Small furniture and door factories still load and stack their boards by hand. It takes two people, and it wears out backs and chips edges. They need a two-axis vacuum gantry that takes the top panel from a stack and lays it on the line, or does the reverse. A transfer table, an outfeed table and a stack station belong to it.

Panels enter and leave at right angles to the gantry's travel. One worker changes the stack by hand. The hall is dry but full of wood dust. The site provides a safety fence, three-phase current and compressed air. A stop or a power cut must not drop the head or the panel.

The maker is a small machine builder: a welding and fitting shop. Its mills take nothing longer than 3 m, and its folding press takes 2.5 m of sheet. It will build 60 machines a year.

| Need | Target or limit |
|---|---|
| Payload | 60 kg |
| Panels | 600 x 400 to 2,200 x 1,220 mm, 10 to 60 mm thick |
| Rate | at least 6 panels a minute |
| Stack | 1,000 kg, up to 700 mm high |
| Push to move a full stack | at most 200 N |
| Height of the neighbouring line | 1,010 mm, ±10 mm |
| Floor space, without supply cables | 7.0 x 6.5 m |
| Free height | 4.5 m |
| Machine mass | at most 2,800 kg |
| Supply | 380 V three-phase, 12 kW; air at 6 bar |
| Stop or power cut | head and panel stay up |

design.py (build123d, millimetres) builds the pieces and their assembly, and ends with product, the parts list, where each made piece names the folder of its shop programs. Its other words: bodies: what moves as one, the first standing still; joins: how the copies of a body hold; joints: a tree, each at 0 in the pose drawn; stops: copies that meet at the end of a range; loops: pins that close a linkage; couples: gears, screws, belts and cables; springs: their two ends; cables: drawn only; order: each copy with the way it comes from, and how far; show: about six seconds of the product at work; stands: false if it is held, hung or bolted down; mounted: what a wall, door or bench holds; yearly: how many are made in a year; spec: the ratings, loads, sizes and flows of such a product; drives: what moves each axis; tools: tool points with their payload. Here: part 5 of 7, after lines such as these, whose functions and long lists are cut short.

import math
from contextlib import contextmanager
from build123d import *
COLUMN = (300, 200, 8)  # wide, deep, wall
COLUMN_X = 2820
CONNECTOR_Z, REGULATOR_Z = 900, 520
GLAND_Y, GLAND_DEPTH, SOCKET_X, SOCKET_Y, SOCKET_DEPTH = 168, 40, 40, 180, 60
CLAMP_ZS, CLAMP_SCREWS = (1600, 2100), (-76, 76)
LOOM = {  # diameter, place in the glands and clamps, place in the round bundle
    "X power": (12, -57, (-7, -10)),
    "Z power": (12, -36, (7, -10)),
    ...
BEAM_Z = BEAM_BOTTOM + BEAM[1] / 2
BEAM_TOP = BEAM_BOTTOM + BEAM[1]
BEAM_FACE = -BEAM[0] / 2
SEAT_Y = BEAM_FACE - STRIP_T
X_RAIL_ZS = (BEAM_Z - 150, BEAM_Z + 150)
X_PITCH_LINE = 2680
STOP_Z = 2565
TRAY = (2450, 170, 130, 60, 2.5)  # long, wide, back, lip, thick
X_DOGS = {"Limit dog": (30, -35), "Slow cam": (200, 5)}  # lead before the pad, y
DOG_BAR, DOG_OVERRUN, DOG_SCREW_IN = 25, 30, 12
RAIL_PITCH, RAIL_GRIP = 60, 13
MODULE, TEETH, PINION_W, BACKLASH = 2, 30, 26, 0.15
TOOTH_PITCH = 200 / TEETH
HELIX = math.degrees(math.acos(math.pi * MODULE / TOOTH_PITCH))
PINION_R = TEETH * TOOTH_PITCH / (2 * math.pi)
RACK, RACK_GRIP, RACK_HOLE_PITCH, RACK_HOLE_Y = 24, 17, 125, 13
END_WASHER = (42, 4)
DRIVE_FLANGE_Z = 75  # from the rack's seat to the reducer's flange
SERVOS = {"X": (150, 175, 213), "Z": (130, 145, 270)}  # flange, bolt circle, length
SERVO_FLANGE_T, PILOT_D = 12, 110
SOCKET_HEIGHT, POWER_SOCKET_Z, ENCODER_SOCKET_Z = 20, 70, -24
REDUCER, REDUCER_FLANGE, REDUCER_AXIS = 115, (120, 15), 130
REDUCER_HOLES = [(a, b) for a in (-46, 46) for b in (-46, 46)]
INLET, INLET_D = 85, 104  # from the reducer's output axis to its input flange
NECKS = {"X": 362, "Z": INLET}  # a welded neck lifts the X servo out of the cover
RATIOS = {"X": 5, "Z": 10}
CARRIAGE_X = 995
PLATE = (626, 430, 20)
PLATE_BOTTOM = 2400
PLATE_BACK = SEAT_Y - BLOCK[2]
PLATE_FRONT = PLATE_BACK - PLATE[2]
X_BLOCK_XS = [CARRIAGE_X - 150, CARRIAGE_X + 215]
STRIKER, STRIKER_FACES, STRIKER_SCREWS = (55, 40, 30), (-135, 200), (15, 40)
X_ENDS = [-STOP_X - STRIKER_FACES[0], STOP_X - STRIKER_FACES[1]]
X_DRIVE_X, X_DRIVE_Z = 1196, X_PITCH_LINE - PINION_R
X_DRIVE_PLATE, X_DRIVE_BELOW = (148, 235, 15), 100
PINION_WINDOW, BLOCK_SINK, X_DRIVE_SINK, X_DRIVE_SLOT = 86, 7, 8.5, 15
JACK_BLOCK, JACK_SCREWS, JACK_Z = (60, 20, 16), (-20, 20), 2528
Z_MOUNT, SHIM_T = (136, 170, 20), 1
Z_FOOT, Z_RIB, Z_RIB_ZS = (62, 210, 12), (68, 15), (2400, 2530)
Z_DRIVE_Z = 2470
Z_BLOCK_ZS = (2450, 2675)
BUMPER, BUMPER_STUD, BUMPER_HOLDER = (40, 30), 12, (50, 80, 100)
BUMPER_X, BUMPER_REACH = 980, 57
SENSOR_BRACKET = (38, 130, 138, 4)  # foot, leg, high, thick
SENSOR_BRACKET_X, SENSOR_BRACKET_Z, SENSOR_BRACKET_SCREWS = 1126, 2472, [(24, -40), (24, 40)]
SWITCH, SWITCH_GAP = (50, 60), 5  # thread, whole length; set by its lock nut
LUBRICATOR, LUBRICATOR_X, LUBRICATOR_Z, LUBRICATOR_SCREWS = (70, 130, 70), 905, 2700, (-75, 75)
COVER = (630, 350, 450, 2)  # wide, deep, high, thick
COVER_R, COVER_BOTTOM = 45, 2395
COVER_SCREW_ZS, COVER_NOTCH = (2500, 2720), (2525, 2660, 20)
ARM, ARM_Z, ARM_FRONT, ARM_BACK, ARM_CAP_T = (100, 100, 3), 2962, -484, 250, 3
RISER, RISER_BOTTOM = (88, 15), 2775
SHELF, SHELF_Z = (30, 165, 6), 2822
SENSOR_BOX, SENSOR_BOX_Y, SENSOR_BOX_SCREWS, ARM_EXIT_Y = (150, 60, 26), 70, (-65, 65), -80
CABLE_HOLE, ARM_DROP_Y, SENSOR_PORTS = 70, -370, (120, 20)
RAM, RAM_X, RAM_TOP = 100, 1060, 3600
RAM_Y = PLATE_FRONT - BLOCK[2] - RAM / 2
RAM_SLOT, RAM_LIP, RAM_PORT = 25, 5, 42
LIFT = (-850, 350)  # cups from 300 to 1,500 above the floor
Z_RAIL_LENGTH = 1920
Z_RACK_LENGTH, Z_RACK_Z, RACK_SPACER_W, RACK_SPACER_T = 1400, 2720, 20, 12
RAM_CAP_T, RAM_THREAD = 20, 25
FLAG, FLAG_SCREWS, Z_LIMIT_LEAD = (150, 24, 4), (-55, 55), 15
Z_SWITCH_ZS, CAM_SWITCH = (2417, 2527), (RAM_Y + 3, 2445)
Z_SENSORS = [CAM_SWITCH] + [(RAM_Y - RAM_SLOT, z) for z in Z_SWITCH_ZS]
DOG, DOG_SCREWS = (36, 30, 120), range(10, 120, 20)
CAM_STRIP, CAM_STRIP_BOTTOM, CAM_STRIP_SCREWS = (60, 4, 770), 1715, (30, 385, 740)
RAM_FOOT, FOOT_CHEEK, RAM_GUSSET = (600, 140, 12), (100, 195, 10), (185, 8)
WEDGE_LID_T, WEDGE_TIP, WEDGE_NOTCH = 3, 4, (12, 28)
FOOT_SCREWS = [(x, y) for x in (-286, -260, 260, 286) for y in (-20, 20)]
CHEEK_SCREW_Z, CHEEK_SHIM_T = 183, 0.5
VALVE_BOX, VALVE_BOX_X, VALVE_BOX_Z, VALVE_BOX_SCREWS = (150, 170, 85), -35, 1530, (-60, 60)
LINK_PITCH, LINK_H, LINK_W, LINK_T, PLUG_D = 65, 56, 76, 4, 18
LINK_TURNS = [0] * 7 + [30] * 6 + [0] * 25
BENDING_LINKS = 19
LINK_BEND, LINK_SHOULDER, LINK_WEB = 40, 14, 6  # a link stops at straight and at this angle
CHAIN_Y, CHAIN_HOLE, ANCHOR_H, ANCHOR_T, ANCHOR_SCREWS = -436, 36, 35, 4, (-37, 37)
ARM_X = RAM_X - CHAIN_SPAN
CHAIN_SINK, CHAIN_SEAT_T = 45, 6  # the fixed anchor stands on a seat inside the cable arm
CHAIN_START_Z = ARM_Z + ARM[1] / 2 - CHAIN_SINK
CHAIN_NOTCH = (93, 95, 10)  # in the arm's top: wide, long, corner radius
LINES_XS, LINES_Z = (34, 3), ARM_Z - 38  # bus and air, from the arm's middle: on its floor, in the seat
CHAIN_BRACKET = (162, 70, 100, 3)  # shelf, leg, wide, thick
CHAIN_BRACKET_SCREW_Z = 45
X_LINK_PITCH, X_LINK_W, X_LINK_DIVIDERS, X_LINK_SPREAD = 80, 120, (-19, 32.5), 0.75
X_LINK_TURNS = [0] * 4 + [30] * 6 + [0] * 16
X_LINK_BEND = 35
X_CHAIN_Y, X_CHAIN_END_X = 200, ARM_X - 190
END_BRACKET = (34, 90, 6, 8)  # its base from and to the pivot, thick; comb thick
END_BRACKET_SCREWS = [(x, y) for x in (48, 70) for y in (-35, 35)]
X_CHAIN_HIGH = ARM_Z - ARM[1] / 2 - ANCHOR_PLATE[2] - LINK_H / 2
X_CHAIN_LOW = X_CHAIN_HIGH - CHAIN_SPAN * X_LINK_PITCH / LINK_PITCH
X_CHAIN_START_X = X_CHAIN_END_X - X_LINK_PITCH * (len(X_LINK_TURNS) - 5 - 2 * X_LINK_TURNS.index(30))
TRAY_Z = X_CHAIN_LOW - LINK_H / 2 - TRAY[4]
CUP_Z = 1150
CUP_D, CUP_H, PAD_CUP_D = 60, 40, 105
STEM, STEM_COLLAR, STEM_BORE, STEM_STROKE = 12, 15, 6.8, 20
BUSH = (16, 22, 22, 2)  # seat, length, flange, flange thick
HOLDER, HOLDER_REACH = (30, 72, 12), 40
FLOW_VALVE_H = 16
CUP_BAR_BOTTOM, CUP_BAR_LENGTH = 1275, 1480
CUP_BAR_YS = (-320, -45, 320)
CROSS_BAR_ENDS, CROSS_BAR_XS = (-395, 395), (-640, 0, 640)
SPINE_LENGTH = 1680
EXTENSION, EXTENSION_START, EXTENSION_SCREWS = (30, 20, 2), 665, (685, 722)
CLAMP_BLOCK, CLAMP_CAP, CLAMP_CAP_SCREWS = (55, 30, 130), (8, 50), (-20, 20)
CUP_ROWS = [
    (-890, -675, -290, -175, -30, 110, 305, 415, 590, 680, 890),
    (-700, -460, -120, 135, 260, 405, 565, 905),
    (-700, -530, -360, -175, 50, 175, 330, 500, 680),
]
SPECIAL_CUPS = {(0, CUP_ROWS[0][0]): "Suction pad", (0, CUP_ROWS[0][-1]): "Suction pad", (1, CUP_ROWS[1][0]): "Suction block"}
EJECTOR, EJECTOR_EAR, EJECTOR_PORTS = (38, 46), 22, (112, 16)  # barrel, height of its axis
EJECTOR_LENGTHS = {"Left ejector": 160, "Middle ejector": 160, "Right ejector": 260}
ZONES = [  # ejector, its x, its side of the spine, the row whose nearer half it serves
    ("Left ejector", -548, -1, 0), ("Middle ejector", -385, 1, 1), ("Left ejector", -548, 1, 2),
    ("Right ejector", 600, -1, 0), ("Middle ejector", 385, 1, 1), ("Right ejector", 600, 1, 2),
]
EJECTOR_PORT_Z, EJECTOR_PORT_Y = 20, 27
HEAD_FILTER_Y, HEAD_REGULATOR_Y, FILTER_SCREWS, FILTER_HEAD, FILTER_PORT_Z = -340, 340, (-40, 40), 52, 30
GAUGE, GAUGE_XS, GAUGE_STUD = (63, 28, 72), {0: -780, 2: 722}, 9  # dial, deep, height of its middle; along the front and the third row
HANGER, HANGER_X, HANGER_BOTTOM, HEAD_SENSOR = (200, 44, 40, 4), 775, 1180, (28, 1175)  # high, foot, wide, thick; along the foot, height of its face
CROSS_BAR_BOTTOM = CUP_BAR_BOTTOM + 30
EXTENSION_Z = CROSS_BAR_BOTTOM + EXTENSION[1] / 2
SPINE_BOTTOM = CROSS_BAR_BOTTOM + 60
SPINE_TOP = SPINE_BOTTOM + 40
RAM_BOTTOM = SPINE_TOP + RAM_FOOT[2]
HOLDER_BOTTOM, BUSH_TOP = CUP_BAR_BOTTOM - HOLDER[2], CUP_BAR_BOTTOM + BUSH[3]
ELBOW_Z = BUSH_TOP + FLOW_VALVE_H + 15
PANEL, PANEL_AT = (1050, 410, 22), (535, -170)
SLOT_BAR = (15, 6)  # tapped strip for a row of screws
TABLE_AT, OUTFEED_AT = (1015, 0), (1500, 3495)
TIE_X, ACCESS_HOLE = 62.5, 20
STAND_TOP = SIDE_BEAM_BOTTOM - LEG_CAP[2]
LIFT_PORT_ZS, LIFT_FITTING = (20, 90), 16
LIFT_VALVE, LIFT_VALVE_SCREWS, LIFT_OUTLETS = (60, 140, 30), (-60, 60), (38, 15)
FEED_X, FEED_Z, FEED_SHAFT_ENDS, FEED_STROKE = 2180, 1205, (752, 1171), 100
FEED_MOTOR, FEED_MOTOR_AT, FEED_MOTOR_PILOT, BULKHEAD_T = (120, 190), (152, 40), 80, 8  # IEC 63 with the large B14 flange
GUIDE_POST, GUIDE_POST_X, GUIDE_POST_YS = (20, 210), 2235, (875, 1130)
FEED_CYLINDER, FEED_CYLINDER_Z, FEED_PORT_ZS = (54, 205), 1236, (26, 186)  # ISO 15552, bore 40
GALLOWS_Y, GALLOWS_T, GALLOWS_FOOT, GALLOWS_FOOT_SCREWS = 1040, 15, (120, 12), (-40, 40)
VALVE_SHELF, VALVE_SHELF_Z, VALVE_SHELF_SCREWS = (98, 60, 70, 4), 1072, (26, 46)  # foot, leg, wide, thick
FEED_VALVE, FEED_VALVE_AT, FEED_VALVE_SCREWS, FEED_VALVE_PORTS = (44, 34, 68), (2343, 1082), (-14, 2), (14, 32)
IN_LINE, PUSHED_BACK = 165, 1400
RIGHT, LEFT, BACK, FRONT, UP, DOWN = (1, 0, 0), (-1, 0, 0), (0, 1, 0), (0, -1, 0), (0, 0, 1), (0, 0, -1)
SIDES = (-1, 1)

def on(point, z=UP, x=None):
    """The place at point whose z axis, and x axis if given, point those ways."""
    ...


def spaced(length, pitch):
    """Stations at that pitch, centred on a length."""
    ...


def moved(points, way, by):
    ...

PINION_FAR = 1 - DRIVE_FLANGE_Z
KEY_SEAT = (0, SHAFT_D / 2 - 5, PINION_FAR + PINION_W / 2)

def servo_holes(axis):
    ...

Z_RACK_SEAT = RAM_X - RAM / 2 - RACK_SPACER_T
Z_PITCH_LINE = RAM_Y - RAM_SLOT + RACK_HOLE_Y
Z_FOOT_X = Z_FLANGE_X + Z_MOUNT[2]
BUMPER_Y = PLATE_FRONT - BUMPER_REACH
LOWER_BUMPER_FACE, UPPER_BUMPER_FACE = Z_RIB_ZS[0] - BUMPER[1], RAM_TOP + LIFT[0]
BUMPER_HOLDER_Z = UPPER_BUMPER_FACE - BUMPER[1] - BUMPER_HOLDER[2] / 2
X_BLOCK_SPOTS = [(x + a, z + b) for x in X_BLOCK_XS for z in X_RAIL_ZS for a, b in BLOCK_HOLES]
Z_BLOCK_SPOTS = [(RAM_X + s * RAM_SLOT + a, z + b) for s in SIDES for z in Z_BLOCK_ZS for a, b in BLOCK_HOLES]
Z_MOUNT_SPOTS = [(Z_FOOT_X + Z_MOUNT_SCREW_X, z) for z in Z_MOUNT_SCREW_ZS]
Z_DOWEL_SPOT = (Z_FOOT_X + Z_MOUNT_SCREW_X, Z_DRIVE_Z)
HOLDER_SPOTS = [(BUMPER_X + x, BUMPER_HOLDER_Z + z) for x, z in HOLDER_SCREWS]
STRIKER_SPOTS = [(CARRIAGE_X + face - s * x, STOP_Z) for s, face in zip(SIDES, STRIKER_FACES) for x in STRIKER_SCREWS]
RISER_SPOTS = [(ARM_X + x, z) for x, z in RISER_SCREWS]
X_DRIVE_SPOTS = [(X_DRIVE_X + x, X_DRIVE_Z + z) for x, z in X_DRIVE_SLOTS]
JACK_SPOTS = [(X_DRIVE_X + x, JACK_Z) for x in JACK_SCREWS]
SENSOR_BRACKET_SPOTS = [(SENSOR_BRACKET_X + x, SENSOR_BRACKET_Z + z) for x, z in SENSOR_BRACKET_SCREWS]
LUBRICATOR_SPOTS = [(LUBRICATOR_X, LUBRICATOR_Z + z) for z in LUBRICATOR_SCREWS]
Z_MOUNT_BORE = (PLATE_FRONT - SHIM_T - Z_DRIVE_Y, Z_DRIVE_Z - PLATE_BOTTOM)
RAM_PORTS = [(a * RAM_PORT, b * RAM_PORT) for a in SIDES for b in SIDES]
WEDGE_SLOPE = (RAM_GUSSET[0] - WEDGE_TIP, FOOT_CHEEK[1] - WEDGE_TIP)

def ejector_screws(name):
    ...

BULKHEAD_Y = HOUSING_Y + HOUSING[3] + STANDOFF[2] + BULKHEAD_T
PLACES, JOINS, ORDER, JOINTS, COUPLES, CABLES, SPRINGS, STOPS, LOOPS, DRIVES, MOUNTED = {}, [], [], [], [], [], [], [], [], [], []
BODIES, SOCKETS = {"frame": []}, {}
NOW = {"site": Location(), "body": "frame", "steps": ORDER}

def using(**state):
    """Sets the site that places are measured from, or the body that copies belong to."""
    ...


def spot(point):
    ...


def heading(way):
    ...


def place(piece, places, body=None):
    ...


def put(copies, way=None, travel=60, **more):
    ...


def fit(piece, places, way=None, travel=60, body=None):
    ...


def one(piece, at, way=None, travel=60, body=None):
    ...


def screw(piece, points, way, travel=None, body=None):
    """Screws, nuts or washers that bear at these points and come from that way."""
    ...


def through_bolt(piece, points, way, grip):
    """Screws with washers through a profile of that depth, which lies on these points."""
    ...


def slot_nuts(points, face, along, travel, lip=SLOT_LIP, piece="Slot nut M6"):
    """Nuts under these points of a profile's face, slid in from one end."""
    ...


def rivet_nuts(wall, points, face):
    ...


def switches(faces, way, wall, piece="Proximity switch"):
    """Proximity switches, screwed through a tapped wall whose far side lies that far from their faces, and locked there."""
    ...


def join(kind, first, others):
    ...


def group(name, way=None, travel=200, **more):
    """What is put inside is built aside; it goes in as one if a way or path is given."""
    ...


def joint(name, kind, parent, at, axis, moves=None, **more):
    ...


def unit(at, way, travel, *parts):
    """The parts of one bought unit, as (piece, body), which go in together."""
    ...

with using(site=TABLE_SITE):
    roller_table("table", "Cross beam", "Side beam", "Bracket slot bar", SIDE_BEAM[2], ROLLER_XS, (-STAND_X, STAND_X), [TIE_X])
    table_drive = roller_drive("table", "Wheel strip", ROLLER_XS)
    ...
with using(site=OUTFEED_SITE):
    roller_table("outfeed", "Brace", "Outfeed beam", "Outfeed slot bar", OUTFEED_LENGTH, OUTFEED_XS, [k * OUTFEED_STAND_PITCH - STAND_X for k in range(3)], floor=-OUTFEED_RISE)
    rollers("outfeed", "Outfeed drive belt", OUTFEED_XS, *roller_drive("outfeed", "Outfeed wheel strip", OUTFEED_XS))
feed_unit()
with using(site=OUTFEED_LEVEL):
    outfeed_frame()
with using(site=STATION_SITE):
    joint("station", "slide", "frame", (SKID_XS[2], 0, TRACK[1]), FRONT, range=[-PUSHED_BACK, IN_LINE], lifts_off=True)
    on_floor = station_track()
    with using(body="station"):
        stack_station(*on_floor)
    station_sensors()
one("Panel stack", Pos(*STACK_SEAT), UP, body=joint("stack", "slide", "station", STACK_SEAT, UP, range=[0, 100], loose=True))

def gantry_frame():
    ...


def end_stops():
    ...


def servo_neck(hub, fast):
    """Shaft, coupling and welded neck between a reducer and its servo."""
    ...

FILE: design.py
def rack_drive(axis, slide, seat, station, turn, mount, rated, brake):
    """Reducer, mount, pinion and servo of one axis, built aside; measured from its rack's seat."""
    neck, ratio, (wide, _, length) = NECKS[axis], RATIOS[axis], SERVOS[axis]
    flange = seat * Pos(station, -PINION_R, DRIVE_FLANGE_Z)
    gap = -math.tan(math.radians(HELIX)) * (DRIVE_FLANGE_Z + PINION_FAR + PINION_W / 2 - RACK / 2)
    output = flange * Rot(0, 0, -math.degrees(((gap - station) % TOOTH_PITCH) / PINION_R))
    case = flange * Rot(0, 0, turn)
    inlet = case * on((0, 0, REDUCER_AXIS), BACK, UP if turn else RIGHT)
    with using(site=output):
        slow = joint(f"{axis} pinion", "hinge", "carriage", (0, 0, PINION_FAR + PINION_W / 2), UP)
    with using(site=inlet):
        fast = joint(f"{axis} rotor", "hinge", "carriage", (0, 0, neck), UP)
    gears = put(place(f"{axis} reducer", [case]) + place(f"{axis} reducer output", [output], slow) + place(f"{axis} reducer input", [inlet], fast))
    with using(site=case):
        mount()
    with using(site=output, body=slow):
        one("Key", Pos(*KEY_SEAT), BACK, 20)
        pinion = one("Pinion", Pos(0, 0, PINION_FAR), DOWN)
        one("End washer", Pos(0, 0, PINION_FAR - END_WASHER[1]), DOWN)
        screw("Button screw M10x20", [(0, 0, PINION_FAR - END_WASHER[1])], DOWN)
    with using(site=inlet):
        hub = servo_neck(gears[2], fast) if neck > INLET else gears[2]
        motor = unit(Pos(0, 0, neck), UP, 80, (f"{axis} servo", None), (f"{axis} rotor", fast))
        screw("Bright screw M8x25", [(x, y, neck + SERVO_FLANGE_T) for x, y in servo_holes(axis)], UP)
        SOCKETS[f"{axis} power"] = spot((0, wide / 2 + SOCKET_HEIGHT, neck + POWER_SOCKET_Z))
        SOCKETS[f"{axis} encoder"] = spot((0, wide / 2 + SOCKET_HEIGHT, neck + length + ENCODER_SOCKET_Z))
    join("clamp", hub, motor[1:])
    COUPLES.append({"follows": slow, "drive": slide, "ratio": 360 / (TEETH * TOOTH_PITCH), "between": [pinion, f"{axis} rack-1"]})
    COUPLES.append({"follows": fast, "drive": slow, "ratio": ratio, "between": [gears[2], gears[1]], "unit": True})
    force = round(rated * ratio * 0.95 / (PINION_R / 1000), -1)
    DRIVES.append({"joint": slide, "by": motor, "rated": force, "peak": 3 * force, "speed": 3000 / 60 / ratio * TEETH * TOOTH_PITCH, "brake": brake})


def x_drive_plate():
    one("X drive plate", Pos(0, 0, -X_DRIVE_PLATE[2]), DOWN, 100)
    screw("Cap screw M8x20", [(x, y, X_DRIVE_SINK - X_DRIVE_PLATE[2]) for x, y in REDUCER_HOLES], DOWN)


def z_drive_mount():
    sole = PLATE_FRONT - SHIM_T
    with group("lift mount", DOWN, 100):
        mount = one("Z drive mount", Pos(-Z_MOUNT_BORE[0], -Z_MOUNT_BORE[1], -Z_MOUNT[2]))
        with using(site=Location()):
            foot = one("Z drive foot", on((Z_FOOT_X, sole, PLATE_BOTTOM), FRONT), RIGHT)
            ribs = fit("Z drive rib", [Pos(Z_FOOT_X, sole - Z_FOOT[2], z) for z in Z_RIB_ZS], RIGHT)
        join("weld", mount, [foot, *ribs])
        join("weld", foot, ribs)
    screw("Cap screw M8x35", [(x, y, -Z_MOUNT[2]) for x, y in REDUCER_HOLES], DOWN)

def ram():
    """The ram with its rails, rack, stops and foot, built aside."""
    back, front, left, right = RAM_Y + RAM / 2, RAM_Y - RAM / 2, RAM_X - RAM / 2, RAM_X + RAM / 2
    rail_xs, rail_z, sunk = [RAM_X + s * RAM_SLOT for s in SIDES], RAM_TOP - Z_RAIL_LENGTH / 2, RAM_LIP + SLOT_BAR[1] / 2
    rack_y, height = RAM_Y - RAM_SLOT, RAM_TOP - RAM_BOTTOM
    one("Ram", Pos(RAM_X, RAM_Y, 0))
    fit("Rail slot bar", [Pos(x, back - sunk, rail_z) for x in rail_xs], UP, height)
    one("Rack slot bar", on((left + sunk, rack_y, Z_RACK_Z), UP, BACK), UP, height)
    fit("Z rail", [on((x, back, rail_z), BACK, UP) for x in rail_xs], BACK)
    screw("Cap screw M6x25", [(x, back + RAIL_GRIP, rail_z + z) for x in rail_xs for z in spaced(Z_RAIL_LENGTH, RAIL_PITCH)], BACK, 40)
    one("Rack spacer", on((left - RACK_SPACER_T / 2, rack_y, Z_RACK_Z), UP, BACK), LEFT)
    one("Z rack", Z_RACK_PLACE, LEFT)
    screw("Cap screw M6x40", [(Z_RACK_SEAT - RACK_GRIP, rack_y, Z_RACK_Z + z) for z in spaced(Z_RACK_LENGTH, RACK_HOLE_PITCH)], LEFT, 50)
    fit("Guide block", [on((x, back, z), BACK, UP) for x in rail_xs for z in Z_BLOCK_ZS], UP, 1300, "carriage")
    cap = one("Ram cap", Pos(RAM_X, RAM_Y, RAM_TOP), UP)
    screw("Cap screw M8x40", [(RAM_X + x, RAM_Y + y, RAM_TOP + RAM_CAP_T) for x, y in RAM_PORTS], UP)

    dog_z = LOWER_BUMPER_FACE - LIFT[1] - DOG[2]
    flags = [(right, RAM_Y - RAM_SLOT, z - end + s * (Z_LIMIT_LEAD - FLAG[0] / 2)) for s, z, end in zip(SIDES, Z_SWITCH_ZS, LIFT)]
    dog_spots = [(left, RAM_Y + RAM_SLOT, dog_z + z) for z in DOG_SCREWS]
    thin_spots = [(right, RAM_Y + RAM_SLOT, CAM_STRIP_BOTTOM + z) for z in CAM_STRIP_SCREWS] + [(x, y, z + dz) for x, y, z in flags for dz in FLAG_SCREWS]
    cheek_spots = {s: [(RAM_X + s * RAM / 2, RAM_Y + t * RAM_SLOT, RAM_BOTTOM + CHEEK_SCREW_Z) for t in SIDES] for s in SIDES}
    shelf_spots = [(x, front, CHAIN_END_Z - CHAIN_BRACKET_SCREW_Z) for x in rail_xs]
    box_spots = [(x, front, VALVE_BOX_Z + z) for x in rail_xs for z in VALVE_BOX_SCREWS]
    for spots, face in ((dog_spots + cheek_spots[-1], LEFT), (thin_spots + cheek_spots[1], RIGHT), (shelf_spots + box_spots, FRONT)):
        slot_nuts(spots, face, DOWN, height, RAM_LIP)
    dog = one("Ram dog", Pos(left - DOG[0] / 2, RAM_Y + RAM_SLOT, dog_z), LEFT)
    screw("Cap screw M6x45", moved(dog_spots, LEFT, DOG[0]), LEFT)
    one("Cam strip", Pos(right, RAM_Y, CAM_STRIP_BOTTOM), RIGHT)
    fit("Switch flag", [on(p, RIGHT, UP) for p in flags], RIGHT)
    screw("Button screw M6x16", moved(thin_spots, RIGHT, FLAG[2]), RIGHT)
    with group("ram foot", DOWN, 220):
        plate = one("Foot plate", Pos(RAM_X, RAM_Y, SPINE_TOP))
        for s in SIDES:
            out, x = (s, 0, 0), RAM_X + s * (RAM / 2 + CHEEK_SHIM_T)
            cheek = one("Foot cheek", on((x, RAM_Y, RAM_BOTTOM), out, (0, s, 0)), UP)
            ys = [RAM_Y + t * (RAM - RAM_GUSSET[1]) / 2 + s * RAM_GUSSET[1] / 2 for t in SIDES]
            gussets = fit("Ram gusset", [on((x + s * FOOT_CHEEK[2], y, RAM_BOTTOM), (0, -s, 0), out) for y in ys], UP)
            join("weld", plate, [cheek, *gussets])
            join("weld", cheek, gussets)
            ridge, inward = (x + s * (FOOT_CHEEK[2] + WEDGE_TIP), RAM_Y, RAM_BOTTOM + FOOT_CHEEK[1]), (-s * WEDGE_SLOPE[1], 0, -WEDGE_SLOPE[0])
            join("weld", one("Wedge lid", on(ridge, inward, (0, s, 0)), out), gussets)
    screw("Sunk screw M8x35", [(RAM_X + x, RAM_Y + y, SPINE_TOP) for x, y in RAM_PORTS], DOWN)
    for s in SIDES:
        one("Cheek shim", on((RAM_X + s * RAM / 2, RAM_Y, RAM_BOTTOM), (s, 0, 0), (0, s, 0)), FRONT, RAM + 10)
        screw("Cap screw M6x20", moved(cheek_spots[s], (s, 0, 0), CHEEK_SHIM_T + FOOT_CHEEK[2]), (s, 0, 0))
    bracket = one("Chain bracket", on((RAM_X, front, CHAIN_END_Z), DOWN, FRONT), FRONT)
    rivet_nuts(bracket, [(RAM_X + x, CHAIN_Y, CHAIN_END_Z) for x in ANCHOR_SCREWS], UP)
    screw("Button screw M6x12", moved(shelf_spots, FRONT, CHAIN_BRACKET[3]), FRONT)
    unit(on((RAM_X + VALVE_BOX_X, front, VALVE_BOX_Z), FRONT), FRONT, 60, ("Valve box", None), ("Zone valves", None))
    screw("Cap screw M6x20", moved(box_spots, FRONT, 10), FRONT, 100)
    STOPS.append({"joint": "lift", "at": LIFT[0], "between": [cap, "Bumper-2"]})
    STOPS.append({"joint": "lift", "at": LIFT[1], "between": [dog, "Bumper-1"]})


def carriage():
    behind = lambda spots, by=0: [(x, PLATE_BACK + by, z) for x, z in spots]
    before = lambda spots, by=0: [(x, PLATE_FRONT - by, z) for x, z in spots]
    with group("carriage", path=[[1100, 0, 0], [0, 0, 1500]]):
        plate = one("Carriage plate", on((CARRIAGE_X, PLATE_BACK, PLATE_BOTTOM), FRONT))
        fit("Guide block", [on((x, SEAT_Y, z), FRONT) for x in X_BLOCK_XS for z in X_RAIL_ZS], BACK)
        screw("Cap screw M6x20", before(X_BLOCK_SPOTS, -BLOCK_SINK), FRONT, 30)
        fit("Striker", [on((CARRIAGE_X + face, PLATE_BACK + STRIKER[2] / 2, STOP_Z), (-s, 0, 0)) for s, face in zip(SIDES, STRIKER_FACES)], BACK)
        screw("Cap screw M10x45", behind(STRIKER_SPOTS, STRIKER[2]), BACK)
        one("Lubricator", on((LUBRICATOR_X, PLATE_FRONT, LUBRICATOR_Z), FRONT), FRONT)
        one("Sensor bracket", on((SENSOR_BRACKET_X, PLATE_FRONT, SENSOR_BRACKET_Z), FRONT), FRONT)
        screw("Cap screw M6x16", before(LUBRICATOR_SPOTS + SENSOR_BRACKET_SPOTS, 4), FRONT)
        switches([(Z_SWITCH_X, y, z) for y, z in Z_SENSORS], RIGHT, SENSOR_BRACKET_X + SENSOR_BRACKET[3] - Z_SWITCH_X)
        join("press", plate, screw("Dowel 12x40", behind([Z_DOWEL_SPOT], -1), FRONT))
        one("Mesh shim", on((Z_FOOT_X, PLATE_FRONT, PLATE_BOTTOM), FRONT), FRONT)
        with group("lift drive", FRONT):
            rack_drive("Z", "lift", Z_RACK_PLACE, Z_RACK_Z - Z_DRIVE_Z, 90, z_drive_mount, 12.7, True)
        screw("Cap screw M10x30", before(Z_MOUNT_SPOTS, SHIM_T + Z_FOOT[2]), FRONT)
        screw("Bumper", [(BUMPER_X, BUMPER_Y, Z_RIB_ZS[0])], DOWN)
        one("Bumper holder", on((BUMPER_X, PLATE_FRONT, BUMPER_HOLDER_Z), FRONT), FRONT, 100)
        screw("Cap screw M10x100", before(HOLDER_SPOTS, BUMPER_HOLDER[1]), FRONT)
        screw("Bumper", [(BUMPER_X, BUMPER_Y, UPPER_BUMPER_FACE - BUMPER[1])], UP)
        with using(body="ram"), group("ram", FRONT):
            ram()
        screw("Cap screw M6x20", behind(Z_BLOCK_SPOTS, -BLOCK_SINK), BACK, 30)
        with group("cable arm", BACK):
            arm = one("Cable arm", on((ARM_X, 0, ARM_Z), BACK, LEFT))
            join("weld", arm, [one("Chain seat", Pos(ARM_X, CHAIN_Y, CHAIN_START_Z - CHAIN_SEAT_T), FRONT, CHAIN_NOTCH[1])])
            riser = one("Arm riser", on((ARM_X, PLATE_BACK + RISER[1], RISER_BOTTOM), FRONT), DOWN)
            anchor = one("Chain anchor plate", Pos(ARM_X, X_CHAIN_Y, X_CHAIN_HIGH + LINK_H / 2), DOWN)
            join("weld", arm, [riser, anchor, one("Arm cap", on((ARM_X, ARM_FRONT, ARM_Z), BACK), FRONT)])
            join("weld", riser, [one("Sensor shelf", Pos(ARM_X, PLATE_BACK + RISER[1], SHELF_Z), BACK)])
            inside = ARM[0] / 2 - ARM[2]
            join("snap", arm, screw("Arm grommet", [(ARM_X, y, ARM_Z - inside) for y in (ARM_DROP_Y, X_CHAIN_Y)], DOWN, 15))
            join("snap", arm, screw("Arm grommet", [(ARM_X + inside, ARM_EXIT_Y, ARM_Z)], RIGHT, 15))
            switches([(ARM_X, y, X_SWITCH_Z) for _, y in X_DOGS.values()], UP, SHELF_Z + SHELF[2] - X_SWITCH_Z)
            box_spots = [(ARM_X + ARM[0] / 2, SENSOR_BOX_Y + y, ARM_Z) for y in SENSOR_BOX_SCREWS]
            rivet_nuts(arm, box_spots, RIGHT)
            one("Sensor box", on((ARM_X + ARM[0] / 2, SENSOR_BOX_Y, ARM_Z), RIGHT), RIGHT)
            screw("Cap screw M6x20", moved(box_spots, RIGHT, 6), RIGHT, 50)
        screw("Cap screw M8x30", behind(RISER_SPOTS, RISER[1]), BACK)
    with using(body="frame"):
        end_stops()
    with group("traverse drive", path=[[0, 0, -6], [0, -300, 0]]):
        rack_drive("X", "traverse", X_RACK_SEAT, X_DRIVE_X, 0, x_drive_plate, 9.5, False)
    screw("Cap screw M8x30", before(X_DRIVE_SPOTS, X_DRIVE_PLATE[2]), FRONT)
    jack = (X_DRIVE_X, PLATE_FRONT - JACK_BLOCK[2] / 2, JACK_Z)
    one("Jack block", on(jack, RIGHT), FRONT, 20)
    screw("Cap screw M6x30", before(JACK_SPOTS, JACK_BLOCK[2]), FRONT)
    screw("Cap screw M8x35", [(*jack[:2], X_DRIVE_Z - X_DRIVE_BELOW - 35)], DOWN)


def chain_pivots(x, z, angle, pitch, turns):
    """x, z and the heading, from upright, of the link that starts there."""
    pivots = []
    for turn in turns + [0]:
        angle += turn
        pivots.append((x, z, angle))
        x, z = x + pitch * math.sin(math.radians(angle)), z + pitch * math.cos(math.radians(angle))
    return pivots


def link_heading(angle):
    return (math.sin(math.radians(angle)), 0, math.cos(math.radians(angle)))


def link_body(k):
    return f"link {k + 1}" if k < BENDING_LINKS else "ram"


def lift_chain():
    """All links are hinged; those that never reach the bow hang straight and are listed with the ram"""
    ends = [(ARM_X, CHAIN_Y, CHAIN_START_Z), (RAM_X, CHAIN_Y, CHAIN_END_Z)]
    with group("lift chain", path=[[0, 0, CHAIN_SINK + 10], [0, -150, 0]]):
        one("Fixed anchor", Pos(*ends[0]))
        for k, (x, z, angle) in enumerate(PIVOTS[:-1]):
            one("Chain link", Location((x, CHAIN_Y, z), (0, angle, 0)), link_heading(angle), LINK_H + 5, link_body(k))
            if k < BENDING_LINKS:
                joint(link_body(k), "hinge", link_body(k - 1) if k else "carriage", (x, CHAIN_Y, z), BACK, range=[-LINK_TURNS[k], LINK_BEND - LINK_TURNS[k]], limp=True)
        one("Moving anchor", Pos(*ends[1]), DOWN, LINK_H + 5, "ram")
        for s in SIDES:
            put([place("Pivot plug", [on((x, CHAIN_Y + s * LINK_W / 2, z), (0, s, 0))], link_body(k))[0] for k, (x, z, _) in enumerate(PIVOTS)], (0, s, 0), 15)
    x, z, _ = PIVOTS[BENDING_LINKS]
    LOOPS.append({"between": [link_body(BENDING_LINKS - 1), "ram"], "at": [x, CHAIN_Y, z], "axis": BACK})
    x, y, z = ends[0]
    screw("Cap screw M6x12", [(x + dx, y, z + ANCHOR_T) for dx in ANCHOR_SCREWS], UP, CHAIN_SINK + 15)
    join("snap", "Fixed anchor-1", put(place("Seat grommet", [on((x, y, z + ANCHOR_T), DOWN)]), path=[[0, 0, -18], [0, ARM_DROP_Y - y, 0], [0, 0, -60]]))
    x, y, z = ends[1]
    screw("Cap screw M6x20", [(x + dx, y, z + ANCHOR_T) for dx in ANCHOR_SCREWS], UP, body="ram")
    join("snap", "Chain bracket-1", put(place("Chain grommet", [Pos(x, y, z - CHAIN_BRACKET[3])], "ram"), path=[[0, 0, 12], [100, 0, 0]]))


def wide_link_body(k):
    return f"wide link {k + 1}" if k < len(X_LINK_TURNS) else "carriage"


def traverse_chain():
    """Its lower run lies in the tray, and its upper run stands free on the links' stops over 1.6 m at most"""
    ends = [Location((x, X_CHAIN_Y, z), (0, angle, 0)) for x, z, angle in (X_PIVOTS[0], X_PIVOTS[-1])]
    with group("traverse chain", path=[[-120, 0, 0], [0, 0, TRAY[3] + 10], [0, 400, 0]]):
        one("Tray bracket", ends[0], body="frame")
        for k, (x, z, angle) in enumerate(X_PIVOTS[:-1]):
            one("Wide link", Location((x, X_CHAIN_Y, z), (0, angle, 0)), link_heading(angle), LINK_H + 5, wide_link_body(k))
            parent = wide_link_body(k - 1) if k else "frame"
            joint(wide_link_body(k), "hinge", parent, (x, X_CHAIN_Y, z), BACK, range=[-X_LINK_TURNS[k], X_LINK_BEND - X_LINK_TURNS[k]], limp=True)
        one("Arm bracket", ends[1], RIGHT, LINK_H + 5)
        for s in SIDES:
            put([place("Wide link plug", [on((x, X_CHAIN_Y + s * X_LINK_W / 2, z), (0, s, 0))], wide_link_body(k))[0] for k, (x, z, _) in enumerate(X_PIVOTS)], (0, s, 0), 15)
    LOOPS.append({"between": [wide_link_body(len(X_LINK_TURNS) - 1), "carriage"], "at": [X_CHAIN_END_X, X_CHAIN_Y, X_CHAIN_HIGH], "axis": BACK})
    screw("Button screw M6x10", [(X_CHAIN_START_X + x, X_CHAIN_Y + y, TRAY_Z) for x, y in END_BRACKET_SCREWS], DOWN, body="frame")
    screw("Button screw M6x12", [(X_CHAIN_END_X + x, X_CHAIN_Y + y, ARM_Z - ARM[1] / 2) for x, y in END_BRACKET_SCREWS], UP)


def cover():
    wide, deep, high, thick = COVER
    with group("cover", FRONT, 400):
        wrap = one("Cover wrap", on((CARRIAGE_X + wide / 2, PLATE_BACK - deep, COVER_BOTTOM + high / 2), BACK, LEFT))
        top = one("Cover top", Pos(CARRIAGE_X, PLATE_BACK, COVER_BOTTOM + high - thick), UP)
        join("weld", wrap, [top, one("Cover bottom", Pos(CARRIAGE_X, PLATE_BACK, COVER_BOTTOM), DOWN)])
    for s in SIDES:
        screw("Button screw M6x12", [(CARRIAGE_X + s * wide / 2, PLATE_BACK - PLATE[2] / 2, z) for z in COVER_SCREW_ZS], (s, 0, 0))


GAUGE_SEATS = [(x, CUP_BAR_YS[row], CROSS_BAR_BOTTOM + under) for (row, x), under in zip(GAUGE_XS.items(), (EXTENSION[1], 0))]


def bar_extension(x, y):
    """A tube on the end of a cup bar, and the clamp that holds an outer cup on it."""
    s, top = math.copysign(1, x), CROSS_BAR_BOTTOM + EXTENSION[1]
    seats = [(s * along, y, CROSS_BAR_BOTTOM) for along in EXTENSION_SCREWS]
    slot_nuts(seats, UP, (s, 0, 0), 80)
    tube = one("Long extension" if s > 0 else "Short extension", on((0, y, EXTENSION_Z), (s, 0, 0), (0, s, 0)), UP)
    screw("Button screw M6x10", moved(seats, UP, EXTENSION[2]), UP, 35)
    one("Clamp block", on((x, y, CROSS_BAR_BOTTOM - CLAMP_BLOCK[1] / 2), RIGHT), DOWN)
    one("Clamp cap", on((x, y, top + CLAMP_CAP[0] / 2), RIGHT), UP)
    screw("Bright screw M6x40", [(x, y + dy, top + CLAMP_CAP[0]) for dy in CLAMP_CAP_SCREWS], UP)
    return tube


def cup_row(row):
    """One bar with its extensions, holders, sprung stems and cups."""
    bar_y, xs = CUP_BAR_YS[row], CUP_ROWS[row]
    inward = -math.copysign(1, bar_y)
    y, top = bar_y + inward * HOLDER_REACH, CUP_Z + CUP_H
    seats = [(x, bar_y, CUP_BAR_BOTTOM) for x in xs]
    on_bar = [seat for seat in seats if abs(seat[0]) < CUP_BAR_LENGTH / 2]
    beyond = [seat for seat in seats if seat not in on_bar]
    one("Cup bar", on((0, bar_y, CUP_BAR_BOTTOM + 15), RIGHT))
    slot_nuts(on_bar, DOWN, RIGHT, CUP_BAR_LENGTH)
    tubes = [bar_extension(*seat[:2]) for seat in beyond]
    holders = fit("Cup holder", [on(p, (0, inward, 0), (-inward, 0, 0)) for p in moved(seats, DOWN, HOLDER[2] / 2)], DOWN)
    screw("Cap screw M6x20", moved(on_bar, DOWN, HOLDER[2]), DOWN)
    if beyond:
        screw("Cap screw M6x25", moved(beyond, DOWN, HOLDER[2]), DOWN)
    bushes = fit("Stem bush", [on((x, y, BUSH_TOP), DOWN) for x in xs], UP)
    springs = fit("Stem spring", [Pos(x, y, top) for x in xs], DOWN)
    bodies = [joint(f"stem {row + 1}.{k + 1}", "slide", "ram", (x, y, BUSH_TOP - BUSH[1] / 2), UP, range=[0, STEM_STROKE]) for k, x in enumerate(xs)]
    each = lambda piece, z, turn=0: [place(piece(x), [Location((x, y, z), turn)], body)[0] for x, body in zip(xs, bodies)]
    stems = put(each(lambda x: "Cup stem", top), DOWN, 100)
    valves = put(each(lambda x: "Flow valve", BUSH_TOP), UP, 20)
    put(each(lambda x: "Hose elbow", BUSH_TOP + FLOW_VALVE_H, 90 - 90 * inward), UP, 20)
    put(each(lambda x: SPECIAL_CUPS.get((row, x), "Suction cup"), CUP_Z), DOWN, 20)
    for x, body, holder, bush, spring, stem, valve in zip(xs, bodies, holders, bushes, springs, stems, valves):
        join("press", holder, [bush])
        SPRINGS.append({"copy": spring, "from": ["ram", spot((x, y, HOLDER_BOTTOM))], "to": [body, spot((x, y, top))]})
        STOPS.extend({"joint": body, "at": at, "between": [copy, bush]} for at, copy in ((0, valve), (STEM_STROKE, stem)))
    gauge = lambda seat: unit(on(seat, UP, FRONT), UP, 20, ("Gauge cock", None), ("Vacuum gauge", None))
    if row == 0:
        gauge(GAUGE_SEATS[0])
        screw("Nut M6", moved(GAUGE_SEATS[:1], DOWN, EXTENSION[2]), DOWN)
        seat = (HANGER_X, bar_y + EXTENSION[0] / 2, EXTENSION_Z)
        back, (along, face) = seat[1] + HANGER[3], HEAD_SENSOR
        rivet_nuts(tubes[1], [seat], BACK)
        with group("head sensor", BACK):
            one("Sensor hanger", on((HANGER_X, back, HANGER_BOTTOM), FRONT, UP))
            switches([(HANGER_X, back - along, face)], UP, HANGER_BOTTOM + HANGER[3] - face, "Panel switch")
        screw("Button screw M6x16", moved([seat], BACK, HANGER[3]), BACK)
        SOCKETS["head"] = (HANGER_X, back - along, face + SWITCH[1])
    if row == 2:
        slot_nuts(GAUGE_SEATS[1:], UP, RIGHT, 60)
        gauge(GAUGE_SEATS[1])
    return [(x, y, inward, body) for x, body in zip(xs, bodies)]


def head():
    """Cup frame, measured from the ram's axis."""
    under_spine = [(x, s * 20, SPINE_BOTTOM) for x in CROSS_BAR_XS for s in SIDES]
    under_bars = [(x, y, CROSS_BAR_BOTTOM) for x in CROSS_BAR_XS for y in CUP_BAR_YS]
    ejector_spots = [(x + dx, s * 20, SPINE_TOP) for piece, x, s, _ in ZONES for dx in ejector_screws(piece)]
    foot_spots = [(x, y, SPINE_TOP) for x, y in FOOT_SCREWS]
    filter_spots = [(0, y + dy, SPINE_BOTTOM) for y in (HEAD_FILTER_Y, HEAD_REGULATOR_Y) for dy in FILTER_SCREWS]
    rows = []
    with group("head", path=[[0, 0, -40], [0, -1200, 0]]):
        one("Spine", on((0, 0, SPINE_BOTTOM + 20), RIGHT))
        slot_nuts(under_spine, DOWN, RIGHT, SPINE_LENGTH)
        slot_nuts(ejector_spots + foot_spots, UP, RIGHT, SPINE_LENGTH)
        fit("Cross bar", [on((x, 0, CROSS_BAR_BOTTOM + 30), BACK, LEFT) for x in CROSS_BAR_XS], DOWN)
        for s in SIDES:
            slot_nuts([p for p in under_bars if p[1] * s > 0], DOWN, (0, s, 0), 400)
            slot_nuts([p for p in filter_spots if p[1] * s > 0], UP, (0, s, 0), 170)
        through_bolt("Cap screw M6x70", under_spine, DOWN, 60)
        for row in range(len(CUP_ROWS)):
            with group(f"cup row {row + 1}", DOWN):
                rows.append(cup_row(row))
        through_bolt("Cap screw M6x40", under_bars, DOWN, 30)
        for piece, x, s, _ in ZONES:
            one(piece, on((x, s * 20, SPINE_TOP), UP, (s, 0, 0)), UP)
        one("Air filter", Pos(0, HEAD_FILTER_Y, SPINE_BOTTOM), UP)
        screw("Cap screw M6x20", moved(ejector_spots + filter_spots[:2], UP, 12), UP)
    put(place("Cap screw M6x20", [Pos(*p) for p in moved(foot_spots, UP, RAM_FOOT[2])]), path=[[0, 0, 220], [0, -1200, 0]])
    one("Head regulator", Pos(0, HEAD_REGULATOR_Y, SPINE_BOTTOM), BACK, 600)
    screw("Cap screw M6x20", moved(filter_spots[2:], UP, 12), UP)
    one("Panel", Pos(*PANEL_AT, CUP_Z - PANEL[2]), FRONT, 500)
    return rows


TRAVERSE = [end - CARRIAGE_X for end in X_ENDS]
X_RACK_SEAT = on((0, SEAT_Y, X_PITCH_LINE), FRONT)
Z_RACK_PLACE = on((Z_RACK_SEAT, Z_PITCH_LINE, Z_RACK_Z), LEFT, DOWN)
Z_SWITCH_X, X_SWITCH_Z = RAM_X + RAM / 2 + FLAG[2] + SWITCH_GAP, BEAM_TOP + DOG_BAR + SWITCH_GAP
X_PIVOTS = chain_pivots(X_CHAIN_START_X, X_CHAIN_LOW, -90, X_LINK_PITCH, X_LINK_TURNS)
PIVOTS = chain_pivots(ARM_X, CHAIN_START_Z + ANCHOR_H, 0, LINK_PITCH, LINK_TURNS)
CHAIN_END_Z = PIVOTS[-1][1] - ANCHOR_H
HEAD_SITE = Pos(RAM_X, RAM_Y, 0)

gantry_frame()
joint("traverse", "slide", "frame", (CARRIAGE_X, SEAT_Y, BEAM_Z), RIGHT, "carriage", range=TRAVERSE)
# The whole stroke is free at the far end, with the station pushed back; over table and station the controller ends it sooner.
joint("lift", "slide", "carriage", (RAM_X, RAM_Y, BEAM_Z), UP, "ram", range=list(LIFT), after={"station": -PUSHED_BACK, "traverse": TRAVERSE[0]})
with using(body="carriage"):
    carriage()
    lift_chain()
    traverse_chain()
    cover()
with using(site=HEAD_SITE, body="ram"):
    CUPS = head()


# Cables and hoses

EARTH = "#7fb22a plastic"


def through(point, way, body=None):
    return [[body or NOW["body"], spot(point), heading(Vector(way).normalized())]]

def run(radius, *corners, offset=(0, 0, 0), body=None):
    """Straight legs with round bends; the offset is a cable's place in its bundle, and turns with it."""
    corners, shift = [Vector(corner) for corner in corners], Vector(offset)
    legs = [(b - a).normalized() for a, b in zip(corners, corners[1:])]
    stations = [(corners[0] + shift, legs[0])]
    room = [(b - a).length / (2 if 0 < k < len(legs) - 1 else 1) for k, (a, b) in enumerate(zip(corners, corners[1:]))]
    for k, (corner, before, after) in enumerate(zip(corners[1:], legs, legs[1:])):
        angle = before.get_angle(after)
        cut = min(radius * math.tan(math.radians(angle) / 2), *room[k : k + 2])
        stations.append((corner - before * cut + shift, before))
        axis = Axis((0, 0, 0), before.cross(after))
        if angle > 60:
            inward = (after - before).normalized() * cut * math.tan(math.radians(angle) / 4)
            stations.append((corner + inward + shift.rotate(axis, angle / 2), before + after))
        shift = shift.rotate(axis, angle)
        stations.append((corner + after * cut + shift, after))
    stations.append((corners[-1] + shift, legs[-1]))
    apart = [b for a, b in zip(stations, stations[1:]) if (b[0] - a[0]).length > 2]
    return [point for station in stations[:1] + apart for point in through(*station, body)]


def cable(d, *stretches, finish="black rubber"):
    CABLES.append({"d": d, "finish": finish, "through": [point for stretch in stretches for point in stretch]})


def through_traverse_chain(y):
    """From the comb in the tray, along the middle of the links, to the comb under the arm."""
    y += X_CHAIN_Y
    points = through((X_CHAIN_START_X + END_BRACKET[1], y, X_CHAIN_LOW), LEFT, "frame")
    for k, (x, z, angle) in enumerate(X_PIVOTS[:-1]):
        points += through(moved([(x, y, z)], link_heading(angle), X_LINK_PITCH / 2)[0], link_heading(angle), wide_link_body(k))
    return points + through((X_CHAIN_END_X + END_BRACKET[1], y, X_CHAIN_HIGH), RIGHT, "carriage")


def loom(name):
    """From the connector box up the column, along the tray, through the chain and into the cable arm."""
    _, x, (u, v) = LOOM[name]
    back, y = COLUMN[1] / 2 + GLAND_DEPTH, X_CHAIN_Y
    outward = Vector(2, 0, 1).normalized()
    place_in_loop = Vector(0, u, 0) + Vector(-outward.Z, 0, outward.X) * v
    return (
        run(0, (COLUMN_X + x, back, CONNECTOR_Z + GLAND_Y), (COLUMN_X + x, back, CLAMP_ZS[1] + 15), body="frame")
        + run(90, (COLUMN_X + 110, y, 2260), (COLUMN_X + 250, y, 2330), (COLUMN_X + 200, y, X_CHAIN_LOW), (X_CHAIN_START_X + 400, y, X_CHAIN_LOW), offset=place_in_loop, body="frame")
        + through_traverse_chain(X_LINK_SPREAD * x)
        + through((ARM_X - 40, y + (u + X_LINK_SPREAD * x) / 2, X_CHAIN_HIGH - 25 - v), RIGHT, "carriage")
        + run(50, (ARM_X + 12, y, X_CHAIN_HIGH + LINK_H / 2), (ARM_X + 12, y, ARM_Z), (ARM_X + 12, y - 110, ARM_Z), offset=(-v, u, 0), body="carriage")
    )


def through_lift_chain(name, side, y):
    """Along that side of the arm's floor, up through the seat, along the middle of the links, and down through the bracket on the ram."""
    y += CHAIN_Y
    aside, in_seat = [ARM_X + side * x for x in LINES_XS]
    along_arm = [(ARM_X - 20 + side * 12, ARM_EXIT_Y, LINES_Z), (aside, ARM_DROP_Y + 20, LINES_Z)]
    points = run(3.5 * LOOM[name][0], *along_arm, (in_seat, y, LINES_Z), (in_seat, y, CHAIN_START_Z + 10))
    for k, (x, z, angle) in enumerate(PIVOTS[: BENDING_LINKS + 1]):
        points += through(moved([(x, y, z)], link_heading(angle), LINK_PITCH / 2)[0], link_heading(angle), link_body(k))
    return points + through((RAM_X, y, CHAIN_END_Z - 6), DOWN, "ram")


def carriage_cables():
    exit_x, box_x = ARM_X + ARM[0] / 2, ARM_X + ARM[0] / 2 + SENSOR_BOX[2] + 8
    for name, drop, behind in (("X power", -10, 48), ("X encoder", 6, 70)):
        x, y, z = SOCKETS[name]
        low = ARM_Z + drop
        cable(LOOM[name][0], loom(name), run(45, (ARM_X + 5, ARM_EXIT_Y + 45, low), (ARM_X + 5, ARM_EXIT_Y, low), (x, ARM_EXIT_Y, low), (x, y + behind, low + 40), (x, y + behind, z), (x, y, z)))
    for name, aside in (("Z power", 4), ("Z encoder", -16)):
        x, y, z = SOCKETS[name]
        down = run(38, (ARM_X + aside, ARM_DROP_Y + 120, ARM_Z - 20), (ARM_X + aside, ARM_DROP_Y, ARM_Z - 20), (ARM_X + aside, ARM_DROP_Y, max(z + 100, 2790)))
        cable(LOOM[name][0], loom(name), down, run(38, (x, ARM_DROP_Y, z + 40), (x, ARM_DROP_Y, z), (x, y, z)))
    high, box_end = ARM_Z + 16, (exit_x + SENSOR_BOX[2] / 2, SENSOR_BOX_Y - SENSOR_BOX[0] / 2, ARM_Z)
    corners = [(ARM_X + 8, ARM_EXIT_Y + 45, high), (ARM_X + 8, ARM_EXIT_Y, high), (box_end[0], ARM_EXIT_Y, high), (box_end[0], ARM_EXIT_Y + 28, high)]
    cable(LOOM["signals"][0], loom("signals"), run(26, *corners), through(box_end, BACK))

    lubricator = (LUBRICATOR_X, PLATE_FRONT - LUBRICATOR[2] / 2 - 3)
    over_plate = PLATE_BOTTOM + PLATE[1] + 6
    leads = [[(ARM_X, y, X_SWITCH_Z + SWITCH[1]), (ARM_X, y, 2884 + 8 * k), (exit_x + 20, y, 2884 + 8 * k)] for k, (_, y) in enumerate(X_DOGS.values())]
    leads += [[(*lubricator, LUBRICATOR_Z + LUBRICATOR[1] / 2), (*lubricator, 2886), (LUBRICATOR_X, BEAM_FACE, 2886)]]
    leads += [[(Z_SWITCH_X + SWITCH[1], y, z), (1275 - 3 * k, y, z), (1275 - 3 * k, y + 4 * k, 2862 + 8 * k), (1275 - 3 * k, BEAM_FACE, 2862 + 8 * k)] for k, (y, z) in enumerate(Z_SENSORS)]
    for k, (corners, port) in enumerate(zip(leads, spaced(*SENSOR_PORTS))):
        x, y = box_x + 30 + 6 * k, SENSOR_BOX_Y + port
        cable(5, run(16, *corners, (x, y, corners[-1][2]), (x, y, ARM_Z), (box_x, y, ARM_Z)))
    bottom = LUBRICATOR_Z - LUBRICATOR[1] / 2
    cable(4, run(14, (LUBRICATOR_X + 10, BUMPER_Y, bottom), (LUBRICATOR_X + 10, BUMPER_Y, bottom - 35), (BUMPER_X, BUMPER_Y, bottom - 35), (BUMPER_X, BUMPER_Y, Z_DRIVE_Z + PINION_R + MODULE)), finish="clear")
    gap = PLATE_BACK + 9
    corners = [(LUBRICATOR_X + 25, -185, bottom + 50), (LUBRICATOR_X + 25, -185, over_plate), (LUBRICATOR_X + 25, gap, over_plate), (1130, gap, over_plate), (1130, gap, X_DRIVE_Z)]
    cable(4, run(14, *corners, (X_DRIVE_X - PINION_R - 8, gap, X_DRIVE_Z)), finish="clear")


def zone_hoses(piece, middle, side, row):
    """Air and a lead from the valve box to one ejector, and a hose from that to each of its cups."""
    s, port_z, axis_z = math.copysign(1, middle), SPINE_TOP + EJECTOR_PORT_Z, SPINE_TOP + EJECTOR[1]
    valve = (VALVE_BOX_X + s * spaced(114, 19)[3 + row], -RAM / 2 - VALVE_BOX[2], VALVE_BOX_Z - 22)
    end, y = middle - s * (EJECTOR_LENGTHS[piece] / 2 - EJECTOR_EAR), -185 + 16 * row
    for d, dz in ((8, 0), (4, -9)):
        start = through(moved([valve], UP, dz)[0], (s * 0.4, -1, 0.5))
        if s < 0:
            crest = through(((valve[0] + end) / 2 - 25, y, 1585 - 38 * row + 3 * dz), (-1, 0.2, 0))
            cable(d, start, crest, through((end - 20 + dz, side * 20, axis_z + EJECTOR[0] / 2 - 2), (-0.2, 0.3, -1)))
        else:
            crest = through((105, y, 1565 - 32 * row + dz), RIGHT) + through((275, y + 85, SPINE_TOP + 42 + dz), (1, 0.6, -0.2))
            beside = through((end - 70, -30 + 9 * row, axis_z + dz), RIGHT) * (row != 1)
            cable(d, start, crest, beside, through((end, side * 20, axis_z + dz), RIGHT))
    cups = [cup for cup in CUPS[row] if cup[0] * s > 0]
    for port, (x, y, inward, body) in zip(spaced(*EJECTOR_PORTS), cups):
        start, turn = middle + port, side * max(150, abs(y) - 100)
        crest = ((start + x) / 2, side * 45 + turn / 2, port_z + 14 - min(25, abs(x - start) / 20))
        arch = through(crest, (x - start, turn - side * 80, -20)) + through((x, turn, ELBOW_Z + 55), DOWN)
        cable(8, through((start, side * (20 + EJECTOR_PORT_Y), port_z), (0, side, 0)), arch, through((x, y + inward * 17, ELBOW_Z), (0, -inward, 0), body))


def head_cables():
    """Measured from the ram's axis. Each half of each row has an ejector of its own, so no ejector has more than five open cups to shut."""
    box_y, box_top, box_bottom = -RAM / 2 - VALVE_BOX[2] / 2, VALVE_BOX_Z + VALVE_BOX[1] / 2, VALVE_BOX_Z - VALVE_BOX[1] / 2
    cable(LOOM["bus"][0], FEEDS["bus"], through((0, box_y - 20, box_top), DOWN))
    cable(LOOM["air"][0], FEEDS["air"], through((0, (CHAIN_Y - RAM_Y + HEAD_FILTER_Y) / 2, 1610), (0, -2, -1)), through((0, HEAD_FILTER_Y, SPINE_BOTTOM + 148), DOWN))
    port, high, low = FILTER_HEAD / 2 + 8, SPINE_BOTTOM + FILTER_PORT_Z, SPINE_BOTTOM - 12
    from_regulator = lambda s, x: [(s * port, HEAD_REGULATOR_Y, high), (x, HEAD_REGULATOR_Y, high), (x, 90, low)]
    cable(LOOM["air"][0], run(40, *from_regulator(-1, -80), (-80, -120, low), (-80, HEAD_FILTER_Y, high), (-port, HEAD_FILTER_Y, high)))
    cable(LOOM["air"][0], run(40, *from_regulator(1, 90), (90, box_y, low), (10, box_y, high), (10, box_y, box_bottom)))
    x, y, z = SOCKETS["head"]
    round_bar = through((x - 55, y - 45, CUP_BAR_BOTTOM + 30), (-1, 0, 2)) + through((x - 150, y + 10, SPINE_TOP + 20), (-2, 1, 0))
    cable(4, through((x, y, z), UP), round_bar, through((200, -170, SPINE_TOP), LEFT), through((-15, box_y - 20, box_bottom), UP))
    for zone in ZONES:
        zone_hoses(*zone)
    port_z = SPINE_TOP + EJECTOR_PORT_Z
    for (x, y, z), (_, middle, side, _) in zip(GAUGE_SEATS, (ZONES[0], ZONES[-1])):
        start, end = (middle + spaced(*EJECTOR_PORTS)[-1], side * (20 + EJECTOR_PORT_Y), port_z), (x, y + GAUGE[1], z + GAUGE[2])
        cable(4, run(25, start, (start[0], side * 90, port_z), (start[0], end[1] + 45, SPINE_BOTTOM + 12), (x, end[1] + 45, end[2]), end))


# The feed motor's lead hangs in a bow before the housing, and rides with it.
FEED_LEAD = [(FEED_X + x, y, FEED_Z + z) for x, y, z in ((160, 740, -95), (95, 740, 112), (95, BULKHEAD_Y + 65, 112), (FEED_MOTOR_AT[0] - 30, BULKHEAD_Y + 65, 112))]


def feed_hoses():
    """From the belt lift's valve to the feed unit's, and on to its cylinder."""
    (x, y), (wide, deep, _), seat = FEED_VALVE_AT, FEED_VALVE, VALVE_SHELF_Z + VALVE_SHELF[3]
    tie, outlet_z, low = TABLE_AT[0] + TIE_X, STAND_TOP + LIFT_VALVE[2] / 2, 535
    corners = [(tie, -LIFT_VALVE[1] / 2 - LIFT_FITTING, outlet_z), (tie, -150, outlet_z), (tie + 100, -150, outlet_z), (tie + 100, -150, low), (tie + 100, 980, low), (x - 20, 980, low)]
    cable(8, run(40, *corners, (x - 20, y + 70, low), (x, y + 70, seat + FEED_VALVE_PORTS[0]), (x, y + deep / 2 + 8, seat + FEED_VALVE_PORTS[0])))
    for outlet, port, aside in zip(FEED_VALVE_PORTS, FEED_PORT_ZS, (34, 22)):
        start, z = x - wide / 2 - 8, FEED_CYLINDER_Z + port
        cable(6, run(20, (start, y, seat + outlet), (start - aside, y, seat + outlet), (start - aside, y, z), (GUIDE_POST_X, y, z), (GUIDE_POST_X, GALLOWS_Y + LIFT_FITTING, z)))
